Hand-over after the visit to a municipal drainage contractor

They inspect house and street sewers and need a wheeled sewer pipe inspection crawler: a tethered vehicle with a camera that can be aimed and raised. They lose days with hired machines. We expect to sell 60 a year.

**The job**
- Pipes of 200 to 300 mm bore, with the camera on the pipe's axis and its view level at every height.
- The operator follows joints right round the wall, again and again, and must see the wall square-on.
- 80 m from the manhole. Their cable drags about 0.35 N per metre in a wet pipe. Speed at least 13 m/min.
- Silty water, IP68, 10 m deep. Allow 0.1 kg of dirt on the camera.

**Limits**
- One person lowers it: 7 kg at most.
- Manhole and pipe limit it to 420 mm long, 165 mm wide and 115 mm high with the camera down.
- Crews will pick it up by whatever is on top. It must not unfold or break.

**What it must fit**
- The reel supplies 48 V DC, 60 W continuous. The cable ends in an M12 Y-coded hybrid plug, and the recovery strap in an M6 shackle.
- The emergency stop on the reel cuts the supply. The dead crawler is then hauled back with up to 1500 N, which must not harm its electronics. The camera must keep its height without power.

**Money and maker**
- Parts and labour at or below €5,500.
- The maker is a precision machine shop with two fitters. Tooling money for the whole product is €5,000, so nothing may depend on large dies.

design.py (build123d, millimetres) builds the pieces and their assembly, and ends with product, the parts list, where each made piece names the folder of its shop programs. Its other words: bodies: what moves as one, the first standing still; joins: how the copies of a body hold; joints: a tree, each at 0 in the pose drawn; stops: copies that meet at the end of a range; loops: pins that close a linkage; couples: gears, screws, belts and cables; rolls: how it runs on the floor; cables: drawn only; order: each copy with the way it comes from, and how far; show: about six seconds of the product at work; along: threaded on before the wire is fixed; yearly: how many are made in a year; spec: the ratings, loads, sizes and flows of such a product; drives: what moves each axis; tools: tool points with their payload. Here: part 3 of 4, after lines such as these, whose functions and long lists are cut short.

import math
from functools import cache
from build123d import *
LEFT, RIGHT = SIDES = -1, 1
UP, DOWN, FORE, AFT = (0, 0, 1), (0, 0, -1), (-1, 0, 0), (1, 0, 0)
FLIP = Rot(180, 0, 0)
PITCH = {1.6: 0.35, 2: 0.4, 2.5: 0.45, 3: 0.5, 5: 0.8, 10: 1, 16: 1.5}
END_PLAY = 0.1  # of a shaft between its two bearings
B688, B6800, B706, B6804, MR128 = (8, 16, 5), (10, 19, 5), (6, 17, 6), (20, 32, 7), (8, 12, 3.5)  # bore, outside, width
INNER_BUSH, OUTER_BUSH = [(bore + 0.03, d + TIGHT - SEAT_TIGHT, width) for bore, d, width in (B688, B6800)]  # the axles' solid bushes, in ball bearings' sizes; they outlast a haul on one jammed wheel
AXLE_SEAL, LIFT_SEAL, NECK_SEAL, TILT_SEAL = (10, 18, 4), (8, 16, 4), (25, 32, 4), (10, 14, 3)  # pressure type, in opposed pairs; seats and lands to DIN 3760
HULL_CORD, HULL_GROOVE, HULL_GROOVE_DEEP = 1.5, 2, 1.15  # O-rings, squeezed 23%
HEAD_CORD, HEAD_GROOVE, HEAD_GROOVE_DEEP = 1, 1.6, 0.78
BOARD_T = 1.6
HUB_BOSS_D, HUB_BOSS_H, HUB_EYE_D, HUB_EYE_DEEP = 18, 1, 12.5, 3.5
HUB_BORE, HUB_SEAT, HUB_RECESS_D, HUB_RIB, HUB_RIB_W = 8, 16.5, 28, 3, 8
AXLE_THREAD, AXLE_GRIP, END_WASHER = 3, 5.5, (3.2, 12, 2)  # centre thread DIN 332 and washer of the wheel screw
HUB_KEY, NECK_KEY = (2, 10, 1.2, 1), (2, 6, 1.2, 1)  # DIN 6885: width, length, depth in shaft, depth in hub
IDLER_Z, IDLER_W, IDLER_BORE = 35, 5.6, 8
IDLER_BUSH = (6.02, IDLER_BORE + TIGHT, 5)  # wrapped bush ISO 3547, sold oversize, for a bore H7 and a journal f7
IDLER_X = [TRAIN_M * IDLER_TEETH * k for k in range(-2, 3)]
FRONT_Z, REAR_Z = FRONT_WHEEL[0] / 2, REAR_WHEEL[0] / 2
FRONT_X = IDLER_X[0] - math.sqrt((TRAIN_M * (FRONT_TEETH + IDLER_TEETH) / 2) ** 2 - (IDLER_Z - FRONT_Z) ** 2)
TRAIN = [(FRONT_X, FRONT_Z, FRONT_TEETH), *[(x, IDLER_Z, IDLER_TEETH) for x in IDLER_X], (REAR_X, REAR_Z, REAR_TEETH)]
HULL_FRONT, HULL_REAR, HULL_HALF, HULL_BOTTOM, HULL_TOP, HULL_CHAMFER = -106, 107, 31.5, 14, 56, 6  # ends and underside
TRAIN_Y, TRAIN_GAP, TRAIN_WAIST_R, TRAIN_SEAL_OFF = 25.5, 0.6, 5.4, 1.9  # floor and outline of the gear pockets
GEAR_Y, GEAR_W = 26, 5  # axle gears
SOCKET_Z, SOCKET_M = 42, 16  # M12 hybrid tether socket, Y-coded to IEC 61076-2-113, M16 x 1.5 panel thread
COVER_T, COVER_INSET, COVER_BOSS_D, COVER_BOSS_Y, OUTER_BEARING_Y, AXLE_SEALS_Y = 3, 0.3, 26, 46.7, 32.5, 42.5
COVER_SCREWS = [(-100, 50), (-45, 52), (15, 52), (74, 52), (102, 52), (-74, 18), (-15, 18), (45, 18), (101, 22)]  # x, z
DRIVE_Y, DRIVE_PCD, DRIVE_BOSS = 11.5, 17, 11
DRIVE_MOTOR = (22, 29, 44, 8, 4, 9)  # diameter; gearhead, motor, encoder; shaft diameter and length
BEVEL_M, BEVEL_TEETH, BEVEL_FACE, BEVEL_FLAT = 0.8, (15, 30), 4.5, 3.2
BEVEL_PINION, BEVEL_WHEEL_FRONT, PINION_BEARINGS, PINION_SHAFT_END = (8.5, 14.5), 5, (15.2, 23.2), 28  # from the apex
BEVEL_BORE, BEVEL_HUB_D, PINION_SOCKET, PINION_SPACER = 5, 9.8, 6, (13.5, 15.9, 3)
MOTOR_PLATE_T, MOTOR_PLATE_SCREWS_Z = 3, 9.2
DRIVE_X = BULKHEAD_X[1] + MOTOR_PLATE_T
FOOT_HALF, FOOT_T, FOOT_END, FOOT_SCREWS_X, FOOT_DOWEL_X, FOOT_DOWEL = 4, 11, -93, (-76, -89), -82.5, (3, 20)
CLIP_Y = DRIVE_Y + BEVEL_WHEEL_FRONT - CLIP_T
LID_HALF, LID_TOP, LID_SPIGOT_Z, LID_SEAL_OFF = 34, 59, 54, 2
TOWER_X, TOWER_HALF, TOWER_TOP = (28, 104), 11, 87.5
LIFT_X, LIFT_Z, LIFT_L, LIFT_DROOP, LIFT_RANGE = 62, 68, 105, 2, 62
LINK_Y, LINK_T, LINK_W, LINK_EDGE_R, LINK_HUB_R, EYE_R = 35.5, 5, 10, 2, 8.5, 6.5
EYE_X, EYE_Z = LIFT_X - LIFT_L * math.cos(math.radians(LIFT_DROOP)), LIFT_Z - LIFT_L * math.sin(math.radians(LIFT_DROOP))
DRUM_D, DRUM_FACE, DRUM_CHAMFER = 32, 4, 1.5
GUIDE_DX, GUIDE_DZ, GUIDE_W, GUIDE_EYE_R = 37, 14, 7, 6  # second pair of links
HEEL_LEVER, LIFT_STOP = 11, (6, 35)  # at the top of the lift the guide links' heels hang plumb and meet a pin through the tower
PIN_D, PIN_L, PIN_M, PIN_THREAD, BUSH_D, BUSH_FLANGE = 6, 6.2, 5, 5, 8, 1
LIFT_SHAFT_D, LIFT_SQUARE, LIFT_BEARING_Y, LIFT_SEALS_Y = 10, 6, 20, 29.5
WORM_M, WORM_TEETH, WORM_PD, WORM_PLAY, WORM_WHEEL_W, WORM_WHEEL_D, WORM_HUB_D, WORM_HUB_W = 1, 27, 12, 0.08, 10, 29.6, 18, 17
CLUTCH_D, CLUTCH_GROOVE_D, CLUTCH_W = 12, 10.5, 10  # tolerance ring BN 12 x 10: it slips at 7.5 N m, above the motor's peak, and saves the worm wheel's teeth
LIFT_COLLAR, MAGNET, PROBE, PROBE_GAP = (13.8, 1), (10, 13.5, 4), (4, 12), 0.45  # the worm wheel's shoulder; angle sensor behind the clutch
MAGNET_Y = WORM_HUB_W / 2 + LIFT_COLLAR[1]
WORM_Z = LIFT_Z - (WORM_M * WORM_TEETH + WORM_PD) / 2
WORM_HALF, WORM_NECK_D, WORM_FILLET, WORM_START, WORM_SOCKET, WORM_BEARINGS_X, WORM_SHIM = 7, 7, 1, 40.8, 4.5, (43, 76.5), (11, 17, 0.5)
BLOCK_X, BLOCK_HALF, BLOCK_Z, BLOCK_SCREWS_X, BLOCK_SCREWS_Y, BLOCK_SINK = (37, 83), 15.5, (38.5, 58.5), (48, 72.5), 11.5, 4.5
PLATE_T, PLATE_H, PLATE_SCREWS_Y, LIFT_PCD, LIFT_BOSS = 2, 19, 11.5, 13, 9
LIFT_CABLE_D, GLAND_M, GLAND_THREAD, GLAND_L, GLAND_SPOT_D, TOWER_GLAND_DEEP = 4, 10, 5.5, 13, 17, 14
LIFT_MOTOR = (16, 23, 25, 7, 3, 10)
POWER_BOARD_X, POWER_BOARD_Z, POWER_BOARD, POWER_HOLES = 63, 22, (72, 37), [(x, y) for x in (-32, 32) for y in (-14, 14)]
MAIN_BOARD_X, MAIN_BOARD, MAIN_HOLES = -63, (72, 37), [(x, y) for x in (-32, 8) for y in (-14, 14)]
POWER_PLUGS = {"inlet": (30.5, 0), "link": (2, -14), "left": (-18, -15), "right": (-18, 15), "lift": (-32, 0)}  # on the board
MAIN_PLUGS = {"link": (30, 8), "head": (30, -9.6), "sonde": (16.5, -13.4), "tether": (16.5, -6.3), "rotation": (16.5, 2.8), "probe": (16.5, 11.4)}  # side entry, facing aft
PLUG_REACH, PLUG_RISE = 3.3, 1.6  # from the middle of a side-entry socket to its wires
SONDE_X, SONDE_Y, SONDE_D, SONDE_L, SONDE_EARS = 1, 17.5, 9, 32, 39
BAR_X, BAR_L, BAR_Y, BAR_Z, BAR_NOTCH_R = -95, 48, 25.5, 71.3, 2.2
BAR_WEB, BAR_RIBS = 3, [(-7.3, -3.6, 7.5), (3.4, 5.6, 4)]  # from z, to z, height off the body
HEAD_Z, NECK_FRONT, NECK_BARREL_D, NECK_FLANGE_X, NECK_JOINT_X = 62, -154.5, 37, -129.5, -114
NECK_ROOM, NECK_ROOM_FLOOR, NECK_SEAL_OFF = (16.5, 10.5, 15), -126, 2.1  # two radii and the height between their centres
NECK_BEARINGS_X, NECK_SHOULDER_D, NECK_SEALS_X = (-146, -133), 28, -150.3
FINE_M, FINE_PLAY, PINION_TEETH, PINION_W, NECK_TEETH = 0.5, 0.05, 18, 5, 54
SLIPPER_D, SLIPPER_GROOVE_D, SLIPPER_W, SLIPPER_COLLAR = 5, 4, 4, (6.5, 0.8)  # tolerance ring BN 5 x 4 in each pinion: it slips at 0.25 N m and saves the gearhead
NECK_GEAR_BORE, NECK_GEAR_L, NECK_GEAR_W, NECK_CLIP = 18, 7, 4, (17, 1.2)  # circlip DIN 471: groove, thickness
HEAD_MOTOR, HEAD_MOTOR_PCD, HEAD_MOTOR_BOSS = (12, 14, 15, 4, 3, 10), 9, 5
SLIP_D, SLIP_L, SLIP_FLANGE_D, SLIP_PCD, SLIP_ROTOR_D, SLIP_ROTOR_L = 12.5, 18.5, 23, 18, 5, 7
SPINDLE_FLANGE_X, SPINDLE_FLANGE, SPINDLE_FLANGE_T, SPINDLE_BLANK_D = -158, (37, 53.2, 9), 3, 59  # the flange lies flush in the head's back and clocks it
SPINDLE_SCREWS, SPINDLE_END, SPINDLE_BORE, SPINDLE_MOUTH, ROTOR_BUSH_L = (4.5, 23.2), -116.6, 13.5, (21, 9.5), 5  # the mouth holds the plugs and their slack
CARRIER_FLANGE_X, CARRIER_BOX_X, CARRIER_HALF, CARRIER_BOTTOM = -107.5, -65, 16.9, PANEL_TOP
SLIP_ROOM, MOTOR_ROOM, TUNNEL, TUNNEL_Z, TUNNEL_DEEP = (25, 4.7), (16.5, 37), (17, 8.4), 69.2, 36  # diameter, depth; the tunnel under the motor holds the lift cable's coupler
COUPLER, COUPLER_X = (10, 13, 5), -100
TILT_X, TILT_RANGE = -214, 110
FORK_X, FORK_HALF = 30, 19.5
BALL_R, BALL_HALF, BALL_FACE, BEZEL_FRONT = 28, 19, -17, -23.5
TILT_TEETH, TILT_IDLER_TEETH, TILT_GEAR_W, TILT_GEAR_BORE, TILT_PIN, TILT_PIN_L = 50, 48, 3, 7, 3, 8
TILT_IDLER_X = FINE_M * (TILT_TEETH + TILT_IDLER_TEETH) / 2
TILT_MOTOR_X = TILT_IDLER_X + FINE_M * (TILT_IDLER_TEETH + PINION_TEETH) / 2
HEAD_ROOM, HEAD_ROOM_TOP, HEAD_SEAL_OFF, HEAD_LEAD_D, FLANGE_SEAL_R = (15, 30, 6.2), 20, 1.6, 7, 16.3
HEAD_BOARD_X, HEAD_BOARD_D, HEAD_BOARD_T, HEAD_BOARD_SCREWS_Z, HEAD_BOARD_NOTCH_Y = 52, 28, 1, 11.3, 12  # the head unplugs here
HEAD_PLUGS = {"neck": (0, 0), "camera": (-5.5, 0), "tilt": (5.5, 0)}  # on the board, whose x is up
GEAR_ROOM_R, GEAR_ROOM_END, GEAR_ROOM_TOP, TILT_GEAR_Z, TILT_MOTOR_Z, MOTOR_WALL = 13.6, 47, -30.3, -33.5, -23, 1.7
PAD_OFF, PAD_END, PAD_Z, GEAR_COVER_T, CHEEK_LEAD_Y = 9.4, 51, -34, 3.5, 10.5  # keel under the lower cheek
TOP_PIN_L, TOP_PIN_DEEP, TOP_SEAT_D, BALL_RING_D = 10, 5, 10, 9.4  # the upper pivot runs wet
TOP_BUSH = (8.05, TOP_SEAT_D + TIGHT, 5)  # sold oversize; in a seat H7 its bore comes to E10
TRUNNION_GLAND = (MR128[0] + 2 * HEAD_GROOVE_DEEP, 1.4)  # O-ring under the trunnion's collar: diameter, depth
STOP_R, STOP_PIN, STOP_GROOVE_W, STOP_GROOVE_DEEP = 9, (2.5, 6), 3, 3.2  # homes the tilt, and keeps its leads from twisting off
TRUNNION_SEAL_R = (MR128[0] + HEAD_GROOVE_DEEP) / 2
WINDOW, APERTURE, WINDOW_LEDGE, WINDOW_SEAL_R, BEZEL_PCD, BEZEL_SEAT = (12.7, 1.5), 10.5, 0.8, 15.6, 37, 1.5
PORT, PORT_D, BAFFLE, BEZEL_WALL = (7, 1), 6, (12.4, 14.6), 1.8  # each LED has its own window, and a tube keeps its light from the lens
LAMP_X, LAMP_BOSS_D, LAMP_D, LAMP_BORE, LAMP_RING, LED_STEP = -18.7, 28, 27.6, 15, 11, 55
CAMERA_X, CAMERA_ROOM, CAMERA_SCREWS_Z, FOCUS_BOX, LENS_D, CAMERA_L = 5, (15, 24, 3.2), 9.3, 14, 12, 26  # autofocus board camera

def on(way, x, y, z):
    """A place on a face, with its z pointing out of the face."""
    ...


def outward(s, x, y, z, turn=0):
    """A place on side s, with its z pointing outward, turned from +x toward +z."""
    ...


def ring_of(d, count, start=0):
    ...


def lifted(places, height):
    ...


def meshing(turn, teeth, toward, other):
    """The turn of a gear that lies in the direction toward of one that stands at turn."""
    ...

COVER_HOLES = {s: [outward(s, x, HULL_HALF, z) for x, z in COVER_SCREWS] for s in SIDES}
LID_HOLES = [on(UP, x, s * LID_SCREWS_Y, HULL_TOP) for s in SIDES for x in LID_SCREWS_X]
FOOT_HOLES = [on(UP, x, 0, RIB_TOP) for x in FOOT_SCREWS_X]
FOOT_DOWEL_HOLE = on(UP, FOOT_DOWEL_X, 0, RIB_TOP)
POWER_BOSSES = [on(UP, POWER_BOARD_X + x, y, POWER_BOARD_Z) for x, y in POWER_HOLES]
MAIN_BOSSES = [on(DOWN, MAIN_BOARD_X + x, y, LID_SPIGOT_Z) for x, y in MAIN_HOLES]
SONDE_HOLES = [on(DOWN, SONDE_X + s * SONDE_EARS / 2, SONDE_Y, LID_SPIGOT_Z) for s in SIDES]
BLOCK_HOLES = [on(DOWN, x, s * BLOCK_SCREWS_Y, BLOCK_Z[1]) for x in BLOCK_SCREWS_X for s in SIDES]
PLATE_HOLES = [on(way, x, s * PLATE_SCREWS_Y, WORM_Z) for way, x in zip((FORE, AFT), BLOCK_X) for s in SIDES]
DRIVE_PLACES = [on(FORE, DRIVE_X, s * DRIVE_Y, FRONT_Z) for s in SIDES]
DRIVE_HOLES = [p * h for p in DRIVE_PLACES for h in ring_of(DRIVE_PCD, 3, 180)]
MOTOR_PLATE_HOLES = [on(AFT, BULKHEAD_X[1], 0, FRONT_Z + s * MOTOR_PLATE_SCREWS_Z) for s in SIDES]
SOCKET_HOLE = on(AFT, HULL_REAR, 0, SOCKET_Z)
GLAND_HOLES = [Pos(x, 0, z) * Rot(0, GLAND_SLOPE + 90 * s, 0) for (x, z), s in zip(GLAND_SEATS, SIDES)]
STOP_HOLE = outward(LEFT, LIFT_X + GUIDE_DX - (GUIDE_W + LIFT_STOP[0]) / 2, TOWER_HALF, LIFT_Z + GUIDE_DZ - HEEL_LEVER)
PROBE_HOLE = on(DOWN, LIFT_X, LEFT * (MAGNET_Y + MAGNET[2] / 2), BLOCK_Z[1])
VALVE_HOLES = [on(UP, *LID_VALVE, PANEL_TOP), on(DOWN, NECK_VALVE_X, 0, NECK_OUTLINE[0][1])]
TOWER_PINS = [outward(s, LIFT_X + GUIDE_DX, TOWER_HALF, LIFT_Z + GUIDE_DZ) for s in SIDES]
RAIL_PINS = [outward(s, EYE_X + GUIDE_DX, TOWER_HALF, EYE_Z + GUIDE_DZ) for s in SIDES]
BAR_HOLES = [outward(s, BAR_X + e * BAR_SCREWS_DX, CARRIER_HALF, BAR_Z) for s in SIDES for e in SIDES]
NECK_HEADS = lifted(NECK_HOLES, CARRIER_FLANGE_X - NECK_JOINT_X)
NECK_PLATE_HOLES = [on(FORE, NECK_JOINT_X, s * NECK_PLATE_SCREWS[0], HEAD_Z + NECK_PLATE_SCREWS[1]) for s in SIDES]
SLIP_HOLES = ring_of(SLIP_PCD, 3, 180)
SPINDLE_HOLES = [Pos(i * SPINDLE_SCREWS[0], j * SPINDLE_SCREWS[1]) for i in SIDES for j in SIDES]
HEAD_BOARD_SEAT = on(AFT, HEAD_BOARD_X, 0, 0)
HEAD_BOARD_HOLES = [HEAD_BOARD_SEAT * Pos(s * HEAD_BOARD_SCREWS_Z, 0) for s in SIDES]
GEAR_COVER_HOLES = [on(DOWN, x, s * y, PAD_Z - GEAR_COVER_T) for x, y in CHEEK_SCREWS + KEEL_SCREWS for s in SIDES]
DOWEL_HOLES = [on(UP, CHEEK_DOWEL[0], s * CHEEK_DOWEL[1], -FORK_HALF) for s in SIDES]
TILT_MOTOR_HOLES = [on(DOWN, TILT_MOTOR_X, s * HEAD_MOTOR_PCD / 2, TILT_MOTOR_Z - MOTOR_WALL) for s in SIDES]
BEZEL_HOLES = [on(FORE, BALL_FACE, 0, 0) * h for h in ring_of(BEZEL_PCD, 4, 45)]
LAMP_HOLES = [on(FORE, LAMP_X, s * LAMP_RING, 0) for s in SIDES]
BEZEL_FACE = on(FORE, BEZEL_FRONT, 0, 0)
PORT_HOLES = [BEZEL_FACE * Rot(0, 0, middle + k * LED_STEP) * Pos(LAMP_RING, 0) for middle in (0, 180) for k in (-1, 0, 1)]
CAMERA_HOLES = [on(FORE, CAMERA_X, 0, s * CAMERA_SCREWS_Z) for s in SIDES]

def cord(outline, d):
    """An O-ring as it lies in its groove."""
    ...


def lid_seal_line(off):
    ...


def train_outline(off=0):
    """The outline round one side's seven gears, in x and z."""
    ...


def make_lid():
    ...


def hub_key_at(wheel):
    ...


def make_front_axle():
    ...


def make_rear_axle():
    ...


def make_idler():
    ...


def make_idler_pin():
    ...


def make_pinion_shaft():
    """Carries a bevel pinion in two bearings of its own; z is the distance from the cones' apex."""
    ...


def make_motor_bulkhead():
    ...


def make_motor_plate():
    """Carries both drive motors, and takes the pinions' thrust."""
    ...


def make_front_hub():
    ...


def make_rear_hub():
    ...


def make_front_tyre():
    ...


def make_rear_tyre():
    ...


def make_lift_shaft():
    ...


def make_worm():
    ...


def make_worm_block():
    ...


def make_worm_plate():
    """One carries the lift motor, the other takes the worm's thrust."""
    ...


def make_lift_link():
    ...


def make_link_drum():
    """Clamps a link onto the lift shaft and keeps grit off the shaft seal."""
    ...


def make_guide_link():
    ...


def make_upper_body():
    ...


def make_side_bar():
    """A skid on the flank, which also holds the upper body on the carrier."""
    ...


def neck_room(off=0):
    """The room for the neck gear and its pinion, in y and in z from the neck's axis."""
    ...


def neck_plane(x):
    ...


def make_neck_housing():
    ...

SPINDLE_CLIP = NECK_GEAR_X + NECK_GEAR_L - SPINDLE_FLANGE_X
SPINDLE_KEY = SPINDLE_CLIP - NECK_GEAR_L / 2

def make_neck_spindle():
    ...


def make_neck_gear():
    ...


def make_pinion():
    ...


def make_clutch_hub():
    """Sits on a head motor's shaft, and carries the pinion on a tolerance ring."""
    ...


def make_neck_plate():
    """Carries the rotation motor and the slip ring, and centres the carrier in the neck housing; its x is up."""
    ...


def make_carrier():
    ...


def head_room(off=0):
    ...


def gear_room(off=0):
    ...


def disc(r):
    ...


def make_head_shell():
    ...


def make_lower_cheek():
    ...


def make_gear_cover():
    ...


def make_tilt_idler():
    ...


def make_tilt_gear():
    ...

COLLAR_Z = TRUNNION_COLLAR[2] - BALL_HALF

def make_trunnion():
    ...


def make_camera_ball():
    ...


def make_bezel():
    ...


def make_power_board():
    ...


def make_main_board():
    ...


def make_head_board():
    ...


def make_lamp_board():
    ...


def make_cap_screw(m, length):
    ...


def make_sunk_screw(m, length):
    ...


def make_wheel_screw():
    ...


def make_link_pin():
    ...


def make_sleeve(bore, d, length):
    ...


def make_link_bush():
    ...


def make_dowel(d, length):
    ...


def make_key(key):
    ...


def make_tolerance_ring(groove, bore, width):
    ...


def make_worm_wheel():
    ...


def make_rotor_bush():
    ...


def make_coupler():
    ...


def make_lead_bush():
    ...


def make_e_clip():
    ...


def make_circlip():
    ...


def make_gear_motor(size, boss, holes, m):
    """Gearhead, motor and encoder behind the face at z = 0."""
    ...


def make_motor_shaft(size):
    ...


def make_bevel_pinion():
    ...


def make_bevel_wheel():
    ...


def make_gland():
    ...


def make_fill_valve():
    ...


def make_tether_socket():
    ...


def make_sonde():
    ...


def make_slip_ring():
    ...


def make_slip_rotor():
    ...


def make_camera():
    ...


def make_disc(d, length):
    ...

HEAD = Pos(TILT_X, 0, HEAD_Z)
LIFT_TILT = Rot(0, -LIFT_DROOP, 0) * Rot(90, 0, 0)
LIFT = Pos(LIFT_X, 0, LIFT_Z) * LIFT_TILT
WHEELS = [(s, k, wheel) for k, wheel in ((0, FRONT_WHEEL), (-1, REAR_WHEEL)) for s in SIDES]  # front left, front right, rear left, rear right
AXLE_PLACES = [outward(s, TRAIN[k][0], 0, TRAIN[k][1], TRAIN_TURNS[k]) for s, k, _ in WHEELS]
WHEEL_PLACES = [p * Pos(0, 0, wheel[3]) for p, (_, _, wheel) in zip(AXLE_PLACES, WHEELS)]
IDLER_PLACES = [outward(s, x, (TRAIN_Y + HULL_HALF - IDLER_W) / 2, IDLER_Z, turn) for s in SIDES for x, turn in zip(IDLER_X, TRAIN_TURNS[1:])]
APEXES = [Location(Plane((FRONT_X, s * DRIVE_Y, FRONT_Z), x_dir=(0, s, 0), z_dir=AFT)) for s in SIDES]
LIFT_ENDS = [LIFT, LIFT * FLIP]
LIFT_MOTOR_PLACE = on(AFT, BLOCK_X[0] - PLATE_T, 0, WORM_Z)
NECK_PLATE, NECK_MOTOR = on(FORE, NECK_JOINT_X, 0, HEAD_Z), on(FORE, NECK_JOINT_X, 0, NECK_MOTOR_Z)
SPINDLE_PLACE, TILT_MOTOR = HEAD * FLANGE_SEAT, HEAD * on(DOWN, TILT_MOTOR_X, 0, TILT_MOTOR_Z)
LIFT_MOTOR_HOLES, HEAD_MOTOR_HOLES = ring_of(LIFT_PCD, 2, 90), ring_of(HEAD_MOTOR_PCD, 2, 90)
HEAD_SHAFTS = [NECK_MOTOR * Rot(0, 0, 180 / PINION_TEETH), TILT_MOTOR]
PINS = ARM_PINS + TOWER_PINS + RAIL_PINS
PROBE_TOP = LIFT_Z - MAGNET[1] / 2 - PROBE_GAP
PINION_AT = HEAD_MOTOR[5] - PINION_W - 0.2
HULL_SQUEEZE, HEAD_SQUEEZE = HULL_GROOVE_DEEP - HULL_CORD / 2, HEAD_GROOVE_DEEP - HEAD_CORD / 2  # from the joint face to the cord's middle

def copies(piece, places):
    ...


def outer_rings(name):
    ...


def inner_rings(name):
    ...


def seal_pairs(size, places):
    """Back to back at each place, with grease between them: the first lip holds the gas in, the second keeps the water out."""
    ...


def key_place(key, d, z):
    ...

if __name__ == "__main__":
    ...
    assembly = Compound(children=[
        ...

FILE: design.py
        *copies(make_sunk_screw(2.5, 8), lifted(COVER_HOLES[LEFT] + COVER_HOLES[RIGHT], COVER_T)),  # Cover screw
        *copies(make_front_axle(), AXLE_PLACES[:2]),  # Front axle
        *copies(make_rear_axle(), AXLE_PLACES[2:]),  # Rear axle
        *copies(make_sleeve(*INNER_BUSH), lifted(AXLE_PLACES, TRAIN_Y - B688[2])),  # Inner bush
        *copies(make_sleeve(*OUTER_BUSH), lifted(AXLE_PLACES, OUTER_BEARING_Y)),  # Outer bush
        *seal_pairs(AXLE_SEAL, lifted(AXLE_PLACES, AXLE_SEALS_Y)),  # Axle seal
        *copies(make_idler(), IDLER_PLACES),  # Idler
        *copies(make_sleeve(*IDLER_BUSH), lifted(IDLER_PLACES, (IDLER_W - IDLER_BUSH[2]) / 2)),  # Idler bush
        *copies(make_idler_pin(), [outward(s, x, 0, IDLER_Z) for s in SIDES for x in IDLER_X]),  # Idler pin
        *copies(make_bevel_wheel(), lifted(AXLE_PLACES[:2], DRIVE_Y)),  # Bevel wheel
        *copies(make_e_clip(), [p * Pos(0, 0, CLIP_Y) * Rot(0, 0, -90) for p in AXLE_PLACES[:2]]),  # Bevel clip
        *copies(make_bevel_pinion(), APEXES),  # Bevel pinion
        *copies(make_pinion_shaft(), APEXES),  # Pinion shaft
        *outer_rings("Pinion bearing"),  # Pinion bearing
        *inner_rings("Pinion bearing"),  # Pinion bearing ring
        *copies(make_sleeve(*PINION_SPACER), lifted(APEXES, PINION_BEARINGS[0] + B688[2])),  # Pinion spacer
        Pos() * make_motor_bulkhead(),  # Motor bulkhead-1
        *copies(make_cap_screw(3, 16), lifted(FOOT_HOLES, FOOT_T)),  # Bulkhead screw
        FOOT_DOWEL_HOLE * Pos(0, 0, -5) * make_dowel(*FOOT_DOWEL),  # Bulkhead dowel-1
        on(FORE, DRIVE_X, 0, FRONT_Z) * make_motor_plate(),  # Motor plate-1
        *copies(make_cap_screw(3, 8), lifted(MOTOR_PLATE_HOLES, MOTOR_PLATE_T)),  # Motor plate screw
        *copies(make_gear_motor(DRIVE_MOTOR, DRIVE_BOSS, ring_of(DRIVE_PCD, 3, 180), 2), DRIVE_PLACES),  # Drive motor
        *copies(make_motor_shaft(DRIVE_MOTOR), [p * Pos(0, 0, DRIVE_X - FRONT_X) * FLIP for p in APEXES]),  # Drive motor shaft
        *copies(make_sunk_screw(2, 6), lifted(DRIVE_HOLES, MOTOR_PLATE_T)),  # Drive motor screw
        *copies(make_front_hub(), WHEEL_PLACES[:2]),  # Front hub
        *copies(make_rear_hub(), WHEEL_PLACES[2:]),  # Rear hub
        *copies(make_front_tyre(), WHEEL_PLACES[:2]),  # Front tyre
        *copies(make_rear_tyre(), WHEEL_PLACES[2:]),  # Rear tyre
        *copies(make_key(HUB_KEY), [p * key_place(HUB_KEY, HUB_BORE, hub_key_at(wheel)) for p, (_, _, wheel) in zip(AXLE_PLACES, WHEELS)]),  # Hub key
        *copies(make_sleeve(*END_WASHER), lifted(WHEEL_PLACES, -HUB_EYE_DEEP)),  # Wheel washer
        *copies(make_wheel_screw(), lifted(WHEEL_PLACES, END_WASHER[2] - HUB_EYE_DEEP)),  # Wheel screw
        SOCKET_HOLE * make_tether_socket(),  # Tether socket-1
        Pos(POWER_BOARD_X, 0, POWER_BOARD_Z) * make_power_board(),  # Power board-1
        on(DOWN, MAIN_BOARD_X, 0, LID_SPIGOT_Z) * make_main_board(),  # Main board-1
        on(DOWN, SONDE_X, SONDE_Y, LID_SPIGOT_Z) * make_sonde(),  # Sonde-1
        *copies(make_cap_screw(2.5, 6), lifted(POWER_BOSSES + MAIN_BOSSES, BOARD_T) + lifted(SONDE_HOLES, 2)),  # Board screw
        Pos() * make_lid(),  # Lid-1
        Pos(0, 0, HULL_TOP + HULL_SQUEEZE) * cord(lid_seal_line(LID_SEAL_OFF), HULL_CORD),  # Lid seal-1
        *copies(make_sunk_screw(3, 8), lifted(LID_HOLES, LID_TOP - HULL_TOP)),  # Lid screw
        *copies(make_gland(), GLAND_HOLES),  # Cable gland
        *copies(make_fill_valve(), VALVE_HOLES),  # Fill valve
        LIFT * make_lift_shaft(),  # Lift shaft-1
        LIFT * make_tolerance_ring(CLUTCH_GROOVE_D, CLUTCH_D, CLUTCH_W),  # Clutch ring-1
        LIFT * Pos(0, 0, MAGNET_Y) * make_sleeve(*MAGNET),  # Lift magnet-1
        Pos(LIFT_X, PROBE_HOLE.position.Y, PROBE_TOP) * make_disc(*PROBE),  # Lift probe-1
        STOP_HOLE * Pos(0, 0, -TOWER_HALF - LIFT_STOP[1] / 2) * make_dowel(*LIFT_STOP),  # Lift stop-1
        LIFT * make_worm_wheel(),  # Worm wheel-1
        *outer_rings("Lift bearing"),  # Lift bearing
        *inner_rings("Lift bearing"),  # Lift bearing ring
        *seal_pairs(LIFT_SEAL, lifted(LIFT_ENDS, LIFT_SEALS_Y)),  # Lift seal
        on(AFT, LIFT_X, 0, WORM_Z) * make_worm(),  # Worm-1
        *outer_rings("Worm bearing"),  # Worm bearing
        *inner_rings("Worm bearing"),  # Worm bearing ring
        on(FORE, BLOCK_X[1], 0, WORM_Z) * make_sleeve(*WORM_SHIM),  # Worm shim-1
        Pos() * make_worm_block(),  # Worm block-1
        *copies(make_cap_screw(3, 20), lifted(BLOCK_HOLES, BLOCK_Z[1] - BLOCK_Z[0] - BLOCK_SINK)),  # Block screw
        *copies(make_worm_plate(), [LIFT_MOTOR_PLACE, on(AFT, BLOCK_X[1], 0, WORM_Z)]),  # Worm plate
        *copies(make_cap_screw(2.5, 6), lifted(PLATE_HOLES, PLATE_T)),  # Worm plate screw
        LIFT_MOTOR_PLACE * make_gear_motor(LIFT_MOTOR, LIFT_BOSS, LIFT_MOTOR_HOLES, 1.6),  # Lift motor-1
        LIFT_MOTOR_PLACE * make_motor_shaft(LIFT_MOTOR),  # Lift motor shaft-1
        *copies(make_lift_link(), [LIFT * Pos(0, 0, -s * (LINK_Y + LINK_T / 2)) for s in SIDES]),  # Lift link
        *copies(make_link_drum(), lifted(LIFT_ENDS, LINK_Y + LINK_T)),  # Link drum
        *copies(make_sunk_screw(3, 10), lifted(LIFT_ENDS, LINK_Y + LINK_T + DRUM_FACE)),  # Drum screw
        *copies(make_guide_link(), [Pos(LIFT_X + GUIDE_DX, s * (TOWER_HALF + 0.1 + BUSH_FLANGE + LINK_T / 2) + LINK_T / 2, LIFT_Z + GUIDE_DZ) * LIFT_TILT for s in SIDES]),  # Guide link
        *copies(make_link_bush(), lifted(PINS, 0.1)),  # Link bush
        *copies(make_link_pin(), PINS),  # Link pin
        Pos() * make_carrier(),  # Carrier-1
        Pos() * make_upper_body(),  # Upper body-1
        *copies(make_side_bar(), [Location(Plane((BAR_X, s * BAR_Y, BAR_Z), x_dir=(-s, 0, 0), z_dir=(0, s, 0))) for s in SIDES]),  # Side bar
        *copies(make_sunk_screw(2.5, 16), lifted(BAR_HOLES, BAR_Y + BAR_WEB - CARRIER_HALF)),  # Bar screw
        Pos() * make_neck_housing(),  # Neck housing-1
        neck_plane(NECK_JOINT_X - HEAD_SQUEEZE) * cord(neck_room(NECK_SEAL_OFF), HEAD_CORD),  # Neck joint seal-1
        *copies(make_cap_screw(2.5, 12), NECK_HEADS[:2]),  # Neck screw
        *copies(make_sunk_screw(2.5, 12), NECK_HEADS[2:]),  # Chin screw
        *outer_rings("Neck bearing"),  # Neck bearing
        *inner_rings("Neck bearing"),  # Neck bearing ring
        *seal_pairs(NECK_SEAL, [on(FORE, NECK_SEALS_X, 0, HEAD_Z)]),  # Neck seal
        NECK_PLATE * make_neck_plate(),  # Neck plate-1
        *copies(make_cap_screw(2, 6), lifted(NECK_PLATE_HOLES, PLATE_T)),  # Neck plate screw
        NECK_PLATE * make_slip_ring(),  # Slip ring-1
        NECK_PLATE * Pos(0, 0, 2.05) * make_slip_rotor(),  # Slip ring rotor-1
        NECK_PLATE * Pos(0, 0, SLIP_L + SLIP_ROTOR_L - ROTOR_BUSH_L) * make_rotor_bush(),  # Rotor bush-1
        Pos(COUPLER_X, 0, TUNNEL_Z) * make_coupler(),  # Lead coupler-1
        *copies(make_cap_screw(2, 4), [NECK_PLATE * h * Pos(0, 0, -2) * FLIP for h in SLIP_HOLES]),  # Slip ring screw
        *copies(make_gear_motor(HEAD_MOTOR, HEAD_MOTOR_BOSS, HEAD_MOTOR_HOLES, 1.6), [NECK_MOTOR, TILT_MOTOR]),  # Head motor
        *copies(make_motor_shaft(HEAD_MOTOR), HEAD_SHAFTS),  # Head motor shaft
        *copies(make_cap_screw(1.6, 4), lifted([LIFT_MOTOR_PLACE * h for h in LIFT_MOTOR_HOLES] + [NECK_MOTOR * h for h in HEAD_MOTOR_HOLES], PLATE_T) + [HEAD * h for h in TILT_MOTOR_HOLES]),  # Motor screw
        *copies(make_clutch_hub(), lifted(HEAD_SHAFTS, PINION_AT)),  # Clutch hub
        *copies(make_tolerance_ring(SLIPPER_GROOVE_D, SLIPPER_D, SLIPPER_W), lifted(HEAD_SHAFTS, PINION_AT + PINION_W / 2)),  # Pinion ring
        *copies(make_pinion(), [p * FLIP for p in lifted(HEAD_SHAFTS, PINION_AT + PINION_W)]),  # Pinion
        SPINDLE_PLACE * make_neck_spindle(),  # Neck spindle-1
        SPINDLE_PLACE * key_place(NECK_KEY, NECK_GEAR_BORE, SPINDLE_KEY) * make_key(NECK_KEY),  # Neck key-1
        SPINDLE_PLACE * Pos(0, 0, SPINDLE_CLIP) * FLIP * make_neck_gear(),  # Neck gear-1
        SPINDLE_PLACE * Pos(0, 0, SPINDLE_CLIP) * make_circlip(),  # Neck circlip-1
        SPINDLE_PLACE * Pos(0, 0, -HEAD_SQUEEZE) * cord(disc(FLANGE_SEAL_R), HEAD_CORD),  # Flange seal-1
        *copies(make_sunk_screw(2.5, 8), [SPINDLE_PLACE * h for h in lifted(SPINDLE_HOLES, SPINDLE_FLANGE_T)]),  # Flange screw
        HEAD * make_head_shell(),  # Head shell-1
        HEAD * HEAD_BOARD_SEAT * make_head_board(),  # Head board-1
        *copies(make_cap_screw(2, 4), [HEAD * p for p in lifted(HEAD_BOARD_HOLES, HEAD_BOARD_T)]),  # Head board screw
        HEAD * make_lower_cheek(),  # Lower cheek-1
        HEAD * make_gear_cover(),  # Gear cover-1
        HEAD * Pos(0, 0, HEAD_SQUEEZE - FORK_HALF) * cord(head_room(HEAD_SEAL_OFF), HEAD_CORD),  # Cheek seal-1
        HEAD * Pos(0, 0, PAD_Z + HEAD_SQUEEZE) * cord(gear_room(HEAD_SEAL_OFF), HEAD_CORD),  # Gear cover seal-1
        *copies(make_dowel(TILT_PIN, TILT_PIN_L), [HEAD * p for p in lifted(DOWEL_HOLES, -TILT_PIN_L / 2)]),  # Cheek dowel
        *copies(make_sunk_screw(2.5, 25), [HEAD * p for p in GEAR_COVER_HOLES[:4]]),  # Cheek screw
        *copies(make_sunk_screw(2.5, 8), [HEAD * p for p in GEAR_COVER_HOLES[4:]]),  # Keel screw
        *outer_rings("Tilt bearing"),  # Tilt bearing
        *inner_rings("Tilt bearing"),  # Tilt bearing ring
        *seal_pairs(TILT_SEAL, [HEAD * Pos(0, 0, -FORK_HALF - TILT_SEAL[2])]),  # Tilt seal
        HEAD * Pos(0, 0, FORK_HALF) * make_sleeve(*TOP_BUSH),  # Top bush-1
        HEAD * Pos(TILT_MOTOR_X, CHEEK_LEAD_Y, -FORK_HALF) * make_lead_bush(),  # Lead bush-1
        HEAD * Pos(TILT_IDLER_X, 0, PAD_Z + 0.2) * make_dowel(TILT_PIN, TILT_PIN_L),  # Tilt idler pin-1
        HEAD * Pos(TILT_IDLER_X, 0, TILT_GEAR_Z) * Rot(0, 0, meshing(0, TILT_TEETH, 0, TILT_IDLER_TEETH)) * make_tilt_idler(),  # Tilt idler-1
        HEAD * Pos(0, 0, TILT_GEAR_Z) * make_tilt_gear(),  # Tilt gear-1
        HEAD * Pos(-STOP_R, 0, TILT_GEAR_Z) * make_dowel(*STOP_PIN),  # Stop pin-1
        HEAD * make_trunnion(),  # Trunnion-1
        HEAD * Pos(0, 0, COLLAR_Z + TRUNNION_GLAND[1] - HEAD_CORD / 2) * cord(disc(TRUNNION_SEAL_R), HEAD_CORD),  # Trunnion seal-1
        HEAD * Pos(0, 0, FORK_HALF - END_PLAY - TOP_PIN_DEEP) * make_dowel(MR128[0], TOP_PIN_L),  # Top pin-1
        HEAD * make_camera_ball(),  # Camera ball-1
        HEAD * on(FORE, CAMERA_X, 0, 0) * make_camera(),  # Camera-1
        HEAD * on(FORE, LAMP_X, 0, 0) * make_lamp_board(),  # Lamp board-1
        *copies(make_cap_screw(2, 5), [HEAD * p for p in lifted(CAMERA_HOLES, 2) + lifted(LAMP_HOLES, BOARD_T)]),  # Camera screw
        HEAD * on(AFT, BALL_FACE + HEAD_SQUEEZE, 0, 0) * cord(disc(WINDOW_SEAL_R), HEAD_CORD),  # Window seal-1
        HEAD * BEZEL_FACE * make_disc(*WINDOW),  # Window-1
        *copies(make_disc(*PORT), [HEAD * p for p in PORT_HOLES]),  # Lamp window
        HEAD * make_bezel(),  # Bezel-1
        *copies(make_cap_screw(2, 6), [HEAD * p for p in lifted(BEZEL_HOLES, BEZEL_SEAT)]),  # Bezel screw
    ])


# ---------------------------------------------------------------- the product
def n(name, *numbers):
    return [f"{name}-{k}" for k in numbers]


def upto(name, last, first=1):
    return n(name, *range(first, last + 1))


def made(name, material, finish):
    return {name: {"folder": name.lower().replace(" ", "_"), "material": material, "finish": finish}}


def unit(what, material, finish, grams, **more):
    return {"bought": what, "material": material, "finish": finish, "grams": grams, **more}

def female(places, m, depth):
    return [{"male": False, "d": m, "pitch": PITCH[m], "from": list(p.position), "to": list((p * Pos(0, 0, -depth)).position)} for p in places]


def male(m, length):
    return [{"male": True, "d": m, "pitch": PITCH[m], "from": [0, 0, 0], "to": [0, 0, -length]}]


def stainless(what):
    return {"bought": what, "material": "stainless steel 316", "finish": "stainless steel"}


def o_ring(outline, d):
    return {"bought": f"O-ring {round(outline.faces()[0].outer_wire().length / math.pi - d)} x {d}, NBR 70", "material": "rubber NBR", "finish": "black rubber"}


def lip_seal(size):
    return {"bought": "rotary shaft seal {} x {} x {}, pressure type for 2 bar, NBR".format(*size), "material": "rubber NBR", "finish": "black rubber"}


def ball_bearing(name, what):
    return {name: {"bought": what, "material": "stainless steel 420", "finish": "steel"}, f"{name} ring": {"bought": what, "material": "stainless steel 420", "finish": "steel"}}


def one_by_one(names, way, travel=30):
    return [put(name, way, travel) for name in names]


def clutch(k, way):
    """A head motor's pinion, pressed onto its hub and ring, goes onto the motor's shaft."""
    return [group(f"clutch {k}", put(f"Clutch hub-{k}"), *one_by_one([f"Pinion ring-{k}", f"Pinion-{k}"], way, 10)), put(f"@clutch {k}", way)]


def bearing(name, *numbers):
    return n(name, *numbers) + n(f"{name} ring", *numbers)


def put(names, way=None, travel=30):
    return {"put": [names] if isinstance(names, str) else names, **({"from": list(way), "travel": travel} if way else {})}


def group(name, *steps):
    return {"group": name, "steps": list(steps)}


def hinge(name, base, at, axis, **more):
    return {"name": name, "type": "hinge", "on": base, "moves": name, "at": list(at), "axis": list(axis), **more}


def lead(d, body, *points, finish="black plastic"):
    """A cable within one body; it passes each point in the direction from the one before to the one after."""
    ways = [Vector(b) - Vector(a) for a, b in zip([points[0], *points], [*points[1:], points[-1]])]
    return {"d": d, "finish": finish, "through": [[body, list(p), [round(v, 2) for v in w.normalized()]] for p, w in zip(points, ways)]}


ALU, BRASS, STEEL, SHAFT_STEEL = "aluminium 6061-T6", "brass C360", "stainless steel 304", "stainless steel 420"
WET_BUSH = "acetal (POM) with solid lubricant"  # keeps its bore under water
SILVER, DARK_NICKEL = "polished aluminium", "dark grey nickel"
DRIVE_UNIT = "planetary gear motor 22 mm, 24 V 20 W, 53:1, 144 rpm, 0.8 N m, encoder"
LIFT_UNIT = "planetary gear motor 16 mm, 24 V 3 W, 186:1, 48 rpm, 0.3 N m, encoder"
HEAD_UNIT = "planetary gear motor 12 mm, 12 V 1 W, 512:1, 20 rpm, 0.15 N m, encoder"
SLIP_UNIT = "capsule slip ring 12.5 mm, 12 ways, 2 A"
SIDE_NAMES, Y = ("left", "right"), (0, 1, 0)
WHEEL_NAMES = [f"{end} {side} wheel" for end in ("front", "rear") for side in SIDE_NAMES]
AXLE_NAMES, HUB_NAMES, TYRE_NAMES = [n(f"Front {part}", 1, 2) + n(f"Rear {part}", 1, 2) for part in ("axle", "hub", "tyre")]
OUT = [(0, s, 0) for s in SIDES]
IN = OUT[::-1]
GEAR_BODIES = [[WHEEL_NAMES[i], *[f"{side} idler {k}" for k in range(1, 6)], WHEEL_NAMES[i + 2]] for i, side in enumerate(SIDE_NAMES)]
GEAR_COPIES = [[AXLE_NAMES[i], *upto("Idler", 5 * i + 5, 5 * i + 1), AXLE_NAMES[i + 2]] for i in (0, 1)]
POWER_PLUG = {name: (POWER_BOARD_X + x, y, POWER_BOARD_Z + BOARD_T) for name, (x, y) in POWER_PLUGS.items()}
MAIN_PLUG = {name: (MAIN_BOARD_X + x + PLUG_REACH, -y, LID_SPIGOT_Z - BOARD_T - PLUG_RISE) for name, (x, y) in MAIN_PLUGS.items()}
HEAD_PLUG = {name: (TILT_X + HEAD_BOARD_X + HEAD_BOARD_T, -y, HEAD_Z + x) for name, (x, y) in HEAD_PLUGS.items()}
GLAND_TIPS, GLAND_ROOTS = [[tuple(p.position) for p in lifted(GLAND_HOLES, at)] for at in (GLAND_L, -GLAND_THREAD)]
TRUNNION_MOUTH = (TILT_X, 0, HEAD_Z + TILT_GEAR_Z + 3)
COVERS = ["Left cover-1", "Right cover-1"]


def side_steps(i):
    """One side's bearings, axles, gears and cover."""
    axles, out, idlers = (i + 1, i + 3), OUT[i], range(5 * i + 1, 5 * i + 6)
    return [
        put(n("Inner bush", *axles), out), put(n("Idler pin", *idlers), out),
        {"put": n("Bevel wheel", i + 1), "path": [[0, -2 * out[1], 0], [0, 0, 45]]},
        put([AXLE_NAMES[i], AXLE_NAMES[i + 2]], out), put(n("Bevel clip", i + 1), UP, 35),
        *[step for k in idlers for step in (group(f"idler {k}", put(f"Idler-{k}"), put(f"Idler bush-{k}", out, 10)), put(f"@idler {k}", out))],
        group(f"{SIDE_NAMES[i]} cover", put(COVERS[i]), put(n("Outer bush", *axles), IN[i]), *[put(n("Axle seal", *[2 * k - inner for k in axles]), out) for inner in (1, 0)], put(f"Cover seal-{i + 1}", IN[i])),
        put(f"@{SIDE_NAMES[i]} cover", out, 45), put(upto("Cover screw", len(COVER_SCREWS) * (i + 1), len(COVER_SCREWS) * i + 1), out)]


def both(name, first=1, travel=30):
    return [put(f"{name}-{first + i}", OUT[i], travel) for i in (0, 1)]


product = {
    "name": "Sewer inspection crawler",
    "yearly": 60,
    "pieces": {
        **made("Hull", BRASS, DARK_NICKEL), **made("Left cover", BRASS, DARK_NICKEL), **made("Right cover", BRASS, DARK_NICKEL), **made("Lid", BRASS, DARK_NICKEL),
        **made("Front axle", SHAFT_STEEL, "stainless steel"), **made("Rear axle", SHAFT_STEEL, "stainless steel"), **made("Idler", "alloy steel 42CrMo4", "steel"),
        **made("Idler pin", SHAFT_STEEL, "stainless steel"), **made("Pinion shaft", SHAFT_STEEL, "stainless steel"), **made("Motor plate", STEEL, "stainless steel"),
        **made("Motor bulkhead", ALU, "aluminium"), **made("Front hub", ALU, "grey anodised"), **made("Rear hub", ALU, "grey anodised"),
        **made("Front tyre", "rubber NBR", "black rubber"), **made("Rear tyre", "rubber NBR", "black rubber"),
        **made("Lift shaft", SHAFT_STEEL, "stainless steel"), **made("Worm", "alloy steel 42CrMo4", "steel"),
        **made("Worm block", ALU, "aluminium"), **made("Worm plate", STEEL, "stainless steel"), **made("Lift link", STEEL, "polished stainless steel"),
        **made("Link drum", ALU, "black anodised"), **made("Guide link", STEEL, "stainless steel"), **made("Carrier", ALU, "aluminium"),
        **made("Upper body", ALU, SILVER), **made("Side bar", STEEL, "polished stainless steel"), **made("Neck housing", ALU, "aluminium"),
        **made("Neck spindle", SHAFT_STEEL, "stainless steel"), **made("Neck gear", BRASS, "brass"), **made("Pinion", "stainless steel 303", "stainless steel"),
        **made("Neck plate", STEEL, "stainless steel"), **made("Head shell", ALU, SILVER), **made("Lower cheek", ALU, SILVER), **made("Gear cover", ALU, SILVER),
        **made("Tilt idler", BRASS, "brass"), **made("Tilt gear", "stainless steel 303", "stainless steel"), **made("Trunnion", SHAFT_STEEL, "stainless steel"),
        **made("Clutch hub", "stainless steel 303", "stainless steel"), **made("Camera ball", ALU, SILVER), **made("Bezel", ALU, "dark grey anodised"),
        **made("Power board", "FR4", "green"), **made("Main board", "FR4", "green"), **made("Head board", "FR4", "green"), **made("Lamp board", "FR4", "white"),
        "Drive motor": unit(DRIVE_UNIT, "steel", "steel", 170, threads=female(ring_of(DRIVE_PCD, 3, 180), 2, 4)), "Drive motor shaft": unit(DRIVE_UNIT, "steel", "steel", 1.2),
        "Lift motor": unit(LIFT_UNIT, "steel", "steel", 55, threads=female(LIFT_MOTOR_HOLES, 1.6, 4)), "Lift motor shaft": unit(LIFT_UNIT, "steel", "steel", 1),
        "Head motor": unit(HEAD_UNIT, "steel", "steel", 18, threads=female(HEAD_MOTOR_HOLES, 1.6, 4)), "Head motor shaft": unit(HEAD_UNIT, "steel", "steel", 1),
        "Bevel pinion": unit("bevel gear module 0.8, 15 teeth, bore 5 with flat, hardened", "steel C45", "blackened steel", 3),
        "Bevel wheel": unit("bevel gear module 0.8, 30 teeth, bore 8 with two flats, hardened", "steel C45", "blackened steel", 9),
        "Worm wheel": unit("throated worm wheel module 1, 27 teeth, single start, right hand, face 10, bore 12, aluminium bronze CuAl10Fe5Ni5", "bronze CuAl10", "bronze", 42),
        "Slip ring": unit(SLIP_UNIT, "PBT-GF30", "black plastic", 6), "Slip ring rotor": unit(SLIP_UNIT, "PBT-GF30", "black plastic", 2),
        "Camera": unit("board camera 1080p AHD, 12 V 1.5 W, autofocus lens from 10 mm, I2C", "FR4", "black plastic", 12),
        "Window": unit("sapphire window 12.7 x 1.5", "glass", "clear", 0.75), "Lamp window": unit("sapphire window 7 x 1", "glass", "clear", 0.15),
        "Lift magnet": unit("ring magnet 13.5 x 10 x 4, magnetised across", "NdFeB, nickel plated", "nickel", 1.9),
        "Lift probe": unit("potted linear Hall sensor 4 x 12, 3.3 V, three wires", "PA6", "black plastic", 0.3),
        "Lead coupler": unit("keyed wire-to-wire connector, 2 x 9 ways, 1 mm pitch", "PA6", "white plastic", 0.8),
        "Rotor bush": unit("slit rubber bush 5 x 13.5 x 5", "rubber NBR", "black rubber", 0.7),
        "Top bush": unit("polymer plain bearing 8 x 10 x 5, for use under water", WET_BUSH, "dark grey plastic", 0.2),
        "Pinion spacer": unit("bearing spacer ring 13.5 x 15.9 x 3", "steel C45", "bright steel", 1.3), "Worm shim": unit("shim ring DIN 988 11 x 17 x 0.5", "steel DC01", "bright steel", 0.5),
        "Sonde": unit("potted locating sonde 512 Hz, 12 V 0.3 W", "PA6", "black plastic", 9),
        "Tether socket": unit("DC power and data socket, circular M12 hybrid, Y-coded, 4 power and 4 data pins, IP68, 50 V 6 A", "brass, nickel plated", "nickel", 16, threads=male(SOCKET_M, 8)),
        "Cable gland": unit("cable gland M10 x 1, IP68, with strain relief, for 3 to 5 mm", "brass, nickel plated", "nickel", 10, threads=male(GLAND_M, GLAND_THREAD)),
        "Fill valve": unit("gas fill valve M5 with cap and sealing ring", "stainless steel 316", "stainless steel", 3, threads=male(5, 5)),
        "Link pin": unit("low head shoulder screw 6 x 6.2, M5", "stainless steel 316", "stainless steel", 3.2, threads=male(PIN_M, PIN_THREAD)),
        "Link bush": unit("polymer flange bearing 6 x 8 x 5, flange 12 x 1", WET_BUSH, "dark grey plastic", 0.25),
        "Idler bush": unit("wrapped composite bush 6 x 8 x 5", "mild steel strip with sintered bronze and PTFE lining", "tin-plated steel", 0.82),
        "Lead bush": unit("PTFE cable bush 3 x 4 x 10 with flange", "PTFE", "white plastic", 0.1),
        "Hub key": unit("parallel key DIN6885 A 2 x 2 x 10", "stainless steel 316", "stainless steel", 0.3),
        "Clutch ring": unit("split tolerance ring BN 12 x 10, slips at 7.5 N m", "stainless spring steel 301", "stainless steel", 0.65),
        "Pinion ring": unit("split tolerance ring BN 5 x 4, slips at 0.25 N m", "stainless spring steel 301", "stainless steel", 0.05),
        "Neck key": unit("parallel key DIN6885 A 2 x 2 x 6", "steel C45", "bright steel", 0.18),
        "Neck circlip": unit("shaft circlip DIN 471 18 x 1.2, groove 17 x 1.3", "spring steel", "blackened spring steel", 1.1),
        "Wheel washer": unit("shaft end washer 3.2 x 12 x 2", "stainless steel 316", "blackened steel", 1.7),
        "Wheel screw": {**stainless("ISO7380 M3x8"), "finish": "blackened steel"}, "Drum screw": {**stainless("ISO10642 M3x10"), "finish": "blackened steel"},
        "Bevel clip": {"bought": "DIN6799 6"}, "Bulkhead dowel": {"bought": "ISO2338 3x20"}, "Lift stop": stainless("ISO2338 6x35"),
        "Tilt idler pin": {"bought": "ISO2338 3x8"}, "Stop pin": {"bought": "ISO2338 2.5x6"}, "Cheek dowel": stainless("ISO2338 3x8"), "Top pin": stainless("ISO2338 8x10"),
        **{name: stainless(f"ISO10642 M{size}") for name, size in [("Cover screw", "2.5x8"), ("Lid screw", "3x8"), ("Bar screw", "2.5x16"), ("Chin screw", "2.5x12"), ("Flange screw", "2.5x8"), ("Cheek screw", "2.5x25"), ("Keel screw", "2.5x8"), ("Drive motor screw", "2x6")]},
        **{name: stainless(f"ISO4762 M{size}") for name, size in [
            ("Bulkhead screw", "3x16"), ("Motor plate screw", "3x8"), ("Board screw", "2.5x6"), ("Block screw", "3x20"), ("Worm plate screw", "2.5x6"), ("Neck screw", "2.5x12"),
            ("Neck plate screw", "2x6"), ("Slip ring screw", "2x4"), ("Head board screw", "2x4"), ("Motor screw", "1.6x4"), ("Camera screw", "2x5"), ("Bezel screw", "2x6")]},
        "Inner bush": unit("solid bush 8 x 16 x 5, aluminium bronze CuAl10Fe5Ni5, turned to order", "bronze CuAl10", "bronze", 5.7),
        "Outer bush": unit("solid bush 10 x 19 x 5, aluminium bronze CuAl10Fe5Ni5, turned to order", "bronze CuAl10", "bronze", 7.8),
        **ball_bearing("Lift bearing", "BEARING 688"), **ball_bearing("Pinion bearing", "BEARING 688"),
        **ball_bearing("Worm bearing", "angular contact ball bearing 706A, 6 x 17 x 6"), **ball_bearing("Neck bearing", "BEARING 6804"), **ball_bearing("Tilt bearing", "sealed stainless ball bearing MR128, 8 x 12 x 3.5"),
        "Axle seal": lip_seal(AXLE_SEAL), "Lift seal": lip_seal(LIFT_SEAL), "Neck seal": lip_seal(NECK_SEAL), "Tilt seal": lip_seal(TILT_SEAL),
        "Cover seal": o_ring(train_outline(TRAIN_SEAL_OFF), HULL_CORD), "Lid seal": o_ring(lid_seal_line(LID_SEAL_OFF), HULL_CORD),
        "Neck joint seal": o_ring(neck_room(NECK_SEAL_OFF), HEAD_CORD), "Flange seal": o_ring(disc(FLANGE_SEAL_R), HEAD_CORD), "Cheek seal": o_ring(head_room(HEAD_SEAL_OFF), HEAD_CORD),
        "Gear cover seal": o_ring(gear_room(HEAD_SEAL_OFF), HEAD_CORD), "Window seal": o_ring(disc(WINDOW_SEAL_R), HEAD_CORD), "Trunnion seal": o_ring(disc(TRUNNION_SEAL_R), HEAD_CORD)},
    "bodies": {
        "hull": ["Hull-1"],
        **{name: [AXLE_NAMES[i], HUB_NAMES[i], TYRE_NAMES[i], *[f"{part}-{i + 1}" for part in ["Hub key", "Wheel washer", "Wheel screw"] + ["Bevel wheel", "Bevel clip"] * (i < 2)]] for i, name in enumerate(WHEEL_NAMES)},
        **{GEAR_BODIES[i][k]: n("Idler", 5 * i + k) + n("Idler bush", 5 * i + k) for i in (0, 1) for k in range(1, 6)},
        **{f"{side} motor": [f"{part}-{i + 1}" for part in ("Drive motor shaft", "Pinion shaft", "Bevel pinion")] + n("Pinion bearing ring", i + 1, i + 3) for i, side in enumerate(SIDE_NAMES)},
        "lift": ["Lift shaft-1", "Clutch ring-1", "Worm wheel-1", "Lift magnet-1", *[f"{part}-{k}" for part in ("Lift bearing ring", "Lift link", "Link drum", "Drum screw", "Link bush") for k in (1, 2)]],
        "worm": ["Worm-1", "Lift motor shaft-1", *upto("Worm bearing ring", 2)],
        **{f"{side} guide": [f"Guide link-{i + 1}", *n("Link bush", i + 3, i + 5)] for i, side in enumerate(SIDE_NAMES)},
        "upper body": ["Carrier-1", "Upper body-1", *upto("Side bar", 2), *upto("Bar screw", 4), *n("Link pin", 1, 2, 5, 6), "Cable gland-2", "Fill valve-2", "Neck housing-1", "Neck joint seal-1", *upto("Neck screw", 2), *upto("Chin screw", 2),
                       *upto("Neck bearing", 2), *upto("Neck seal", 2), "Lead coupler-1", "Neck plate-1", *upto("Neck plate screw", 2), "Slip ring-1", *upto("Slip ring screw", 3), "Head motor-1", *n("Motor screw", 3, 4)],
        "rotation motor": ["Head motor shaft-1", "Clutch hub-1", "Pinion ring-1", "Pinion-1"],
        "head": ["Head shell-1", "Lower cheek-1", "Gear cover-1", "Neck spindle-1", "Neck key-1", "Neck gear-1", "Neck circlip-1", "Flange seal-1", *upto("Flange screw", 4), *upto("Neck bearing ring", 2), "Slip ring rotor-1", "Rotor bush-1",
                 "Head board-1", *upto("Head board screw", 2), "Top bush-1",
                 "Cheek seal-1", "Gear cover seal-1", *upto("Cheek dowel", 2), *upto("Cheek screw", 4), *upto("Keel screw", 4), "Tilt bearing-1", *upto("Tilt seal", 2), "Lead bush-1", "Tilt idler pin-1", "Head motor-2", *n("Motor screw", 5, 6)],
        "tilt motor": ["Head motor shaft-2", "Clutch hub-2", "Pinion ring-2", "Pinion-2"],
        "tilt idler": ["Tilt idler-1"],
        "camera": ["Camera ball-1", "Trunnion-1", "Trunnion seal-1", "Top pin-1", "Tilt gear-1", "Stop pin-1", "Tilt bearing ring-1", "Camera-1", "Lamp board-1", *upto("Camera screw", 4), "Window seal-1", "Window-1", *upto("Lamp window", 6), "Bezel-1", *upto("Bezel screw", 4)]},
    "joins": [
        *[[tyre, hub, "overmould"] for tyre, hub in zip(TYRE_NAMES, HUB_NAMES)],
        *[[a, b, "press"] for a, b in [
            *[(f"Idler pin-{k}", "Hull-1") for k in range(1, 11)], *[(f"Idler bush-{k}", f"Idler-{k}") for k in range(1, 11)],
            *[(f"Inner bush-{k}", "Hull-1") for k in range(1, 5)], *[(f"Outer bush-{k + 1}", COVERS[k % 2]) for k in range(4)], *[(f"Axle seal-{k + 1}", COVERS[k // 2 % 2]) for k in range(8)],
            *[(f"Pinion bearing ring-{k + 1}", f"Pinion shaft-{k % 2 + 1}") for k in range(4)], ("Bulkhead dowel-1", "Hull-1"), *[(part, "Worm block-1") for part in upto("Worm bearing", 2)],
            *[(part, "Lid-1") for part in (*upto("Lift bearing", 2), *upto("Lift seal", 4), "Lift stop-1")],
            *[(f"Link bush-{k + 1}", link) for k, link in enumerate(upto("Lift link", 2) + 2 * upto("Guide link", 2))],
            *[(part, "Neck housing-1") for part in upto("Neck bearing", 2) + upto("Neck seal", 2)], ("Rotor bush-1", "Neck spindle-1"), ("Rotor bush-1", "Slip ring rotor-1"),
            *[(part, "Lower cheek-1") for part in ("Tilt bearing-1", *upto("Tilt seal", 2), "Lead bush-1", "Tilt idler pin-1", *upto("Cheek dowel", 2))], ("Top bush-1", "Head shell-1"),
            ("Trunnion-1", "Camera ball-1"), ("Top pin-1", "Camera ball-1"), ("Stop pin-1", "Tilt gear-1"),
            ("Worm wheel-1", "Clutch ring-1"), *zip(upto("Pinion", 2), upto("Pinion ring", 2))]],  # the last three are friction fits, which slip under a knock
        *[[f"Bevel clip-{k}", f"Front axle-{k}", "snap"] for k in (1, 2)], ["Neck circlip-1", "Neck spindle-1", "snap"], ["Clutch ring-1", "Lift shaft-1", "snap"],
        *[[f"Pinion ring-{k}", f"Clutch hub-{k}", "snap"] for k in (1, 2)],
        *[[a, b, "glue"] for a, b in [  # the flats drive; a bearing-fit compound, which warmth and a puller part, keeps each on its shaft
            *zip(upto("Clutch hub", 2), upto("Head motor shaft", 2)), *zip(upto("Bevel pinion", 2), upto("Pinion shaft", 2)), ("Tilt gear-1", "Trunnion-1")]],
        *[[a, b, "glue"] for a, b in [  # epoxy; the water presses the windows onto their seats
            ("Lift magnet-1", "Lift shaft-1"), ("Lift probe-1", "Worm block-1"), *[(window, "Bezel-1") for window in ("Window-1", *upto("Lamp window", 6))]]],
        *[[a, b, "glue"] for a, b in [  # medium thread lock on each screw that turns or shakes
            *zip(upto("Wheel screw", 4), AXLE_NAMES), *[(f"Drum screw-{k}", "Lift shaft-1") for k in (1, 2)],
            *zip(upto("Link pin", 6), ["Carrier-1"] * 2 + ["Lid-1"] * 2 + ["Carrier-1"] * 2)]]],
    "joints": [
        *[hinge(name, "hull", (x, s * GEAR_Y, z), Y) for names, s in zip(GEAR_BODIES, SIDES) for name, (x, z, _) in zip(names, TRAIN)],
        *[hinge(f"{side} motor", "hull", p.position, AFT) for side, p in zip(SIDE_NAMES, DRIVE_PLACES)],
        hinge("lift", "hull", LIFT.position, Y, range=[0, LIFT_RANGE]),
        hinge("worm", "hull", (LIFT_X, 0, WORM_Z), AFT),
        hinge("upper body", "lift", (EYE_X, 0, EYE_Z), Y),
        *[hinge(f"{side} guide", "hull", p.position, Y) for side, p in zip(SIDE_NAMES, TOWER_PINS)],
        {**hinge("head", "upper body", (NECK_BEARINGS_X[0], 0, HEAD_Z), AFT), "name": "head rotation"},
        hinge("rotation motor", "upper body", NECK_MOTOR.position, AFT),
        {**hinge("camera", "head", HEAD.position, UP, range=[-TILT_RANGE, TILT_RANGE]), "name": "camera tilt"},
        hinge("tilt idler", "head", (TILT_X + TILT_IDLER_X, 0, HEAD_Z + TILT_GEAR_Z), UP),
        hinge("tilt motor", "head", TILT_MOTOR.position, UP)],
    "stops": [{"joint": "lift", "at": 0, "between": ["Carrier-1", "Lid-1"]}, {"joint": "lift", "at": LIFT_RANGE, "between": ["Guide link-1", "Lift stop-1"]}],
    "loops": [{"between": [f"{side} guide", "upper body"], "at": list(p.position), "axis": list(Y)} for side, p in zip(SIDE_NAMES, RAIL_PINS)],
    "couples": [
        *[{"follows": GEAR_BODIES[i][k + 1], "drive": GEAR_BODIES[i][k], "ratio": -TRAIN[k][2] / TRAIN[k + 1][2], "between": [GEAR_COPIES[i][k + 1], GEAR_COPIES[i][k]]} for i in (0, 1) for k in range(6)],
        *[{"follows": f"{SIDE_NAMES[i]} motor", "drive": WHEEL_NAMES[i], "ratio": -s * BEVEL_TEETH[1] / BEVEL_TEETH[0], "between": [f"Bevel pinion-{i + 1}", f"Bevel wheel-{i + 1}"]} for i, s in enumerate(SIDES)],
        {"follows": "worm", "drive": "lift", "ratio": WORM_TEETH, "between": ["Worm-1", "Worm wheel-1"]},
        {"follows": "rotation motor", "drive": "head rotation", "ratio": -NECK_TEETH / PINION_TEETH, "between": ["Pinion-1", "Neck gear-1"]},
        {"follows": "tilt idler", "drive": "camera tilt", "ratio": -TILT_TEETH / TILT_IDLER_TEETH, "between": ["Tilt idler-1", "Tilt gear-1"]},
        {"follows": "tilt motor", "drive": "tilt idler", "ratio": -TILT_IDLER_TEETH / PINION_TEETH, "between": ["Pinion-2", "Tilt idler-1"]}],
    "drives": [
        *[{"joint": WHEEL_NAMES[i], "by": [f"Drive motor-{i + 1}", f"Drive motor shaft-{i + 1}"], "rated": 1.2, "peak": 1.2, "speed": 432} for i in (0, 1)],  # held by the 0.65 A limit, below the motors' 0.8 N m x 2 x 95%; 15 m/min
        {"joint": "lift", "by": ["Lift motor-1", "Lift motor shaft-1"], "rated": 3.3, "peak": 5, "speed": 10.5, "brake": True},  # 0.3 N m x 27 x 41%; it has no brake, but the greased worm locks itself at 4.8 degrees of lead
        {"joint": "head rotation", "by": ["Head motor-1", "Head motor shaft-1"], "rated": 0.4, "peak": 0.6, "speed": 40},  # 0.15 N m x 3 x 90%
        {"joint": "camera tilt", "by": ["Head motor-2", "Head motor shaft-2"], "rated": 0.33, "peak": 0.5, "speed": 43}],  # 0.15 N m x 2.8 x 80%
    "tools": [{"on": "Camera-1", "at": [TILT_X + CAMERA_X - CAMERA_L, 0, HEAD_Z], "payload_kg": 0.1}],
    "rolls": {"along": list(FORE), "wheels": [list(pair) for pair in zip(WHEEL_NAMES, TYRE_NAMES)]},
    # Supply and signals. The emergency stop is on the cable reel and cuts the tether's 48 V; the controller's watchdog brakes all motors when the link drops.
    #   48 V 1.1 A   tether socket, two pins a pole -> power board J1, fuse F1 3 A, suppressor D1
    #   24 V 1.9 A   power board U1, suppressor D3 -> the coil of relay K1, bridges U3, U4 (drive motors, J2 and J3, limited to 0.65 A each) and U5 (lift motor, J4, 0.18 A); each six-way lead also carries its encoder
    #   12 V 0.7 A   power board U2 -> link lead J5 -> main board J1: bridges U3, U7 (rotation and tilt motors, 0.13 A), camera, lamp switch Q1 (six LEDs, 2.5 W), sonde switch Q2 (J4)
    #   3.3 V 0.2 A  main board U2 -> controller U1, RS485 U4, inclinometer U5, pressure sensor U6, video driver U8, the lift's Hall probe (J6), the five encoders and the head board's sensors
    #   Tether data and video: two balanced pairs without a ground, socket -> main board J2, with suppressors D2 and D3; the reel takes the video through a balun.
    #   Head: main board J3 and J5 -> lift cable -> coupler -> rotation motor with its encoder, and slip ring -> head board J1 -> J2 (tilt motor, encoder) and J3 (camera with its focus, lamp board).
    # Without 48 V the 24 V rail falls, and K1 takes both drive motors off their bridges and shorts them: a crawler that is hauled back slides on its tyres and feeds nothing into the board.
    # The current limits give the drives' peak torques, and the controller halts a motor whose encoder stands still.
    # The Hall probe reads the lift's angle behind its clutch, and the controller ends the stroke 2 degrees before the stop. The head board's inclinometer gives the rotation's angle,
    # and its pressure sensor watches the head's own gas fill. The tilt homes on its stop pin at half current, at power-up and after a knock.
    "cables": [  # each is a bundle of wires, drawn up to its socket without its plug
        lead(2, "hull", (96, -1.5, 44), (90, -1.5, 42), (88, -1, 35), POWER_PLUG["inlet"], finish="red plastic"),
        # The loops beside the worm block let the lid rise by 90 with all its plugs in.
        lead(2, "hull", (96, 2.5, 41), (91, 6, 38), (86, 14, 36.3), (78, 17.6, 36), (52, 17.6, 36), (44.5, 17.8, 43.5), (52, 19, 51), (59.5, 20.6, 43.5), (52, 21.3, 36), (36, 21.3, 38),
             (22, 21.4, 42.3), (-14, 21.4, 42.6), (-24, 18, 46), (-33, 9, 47.5), (-39, 6.3, 49.5), MAIN_PLUG["tether"]),
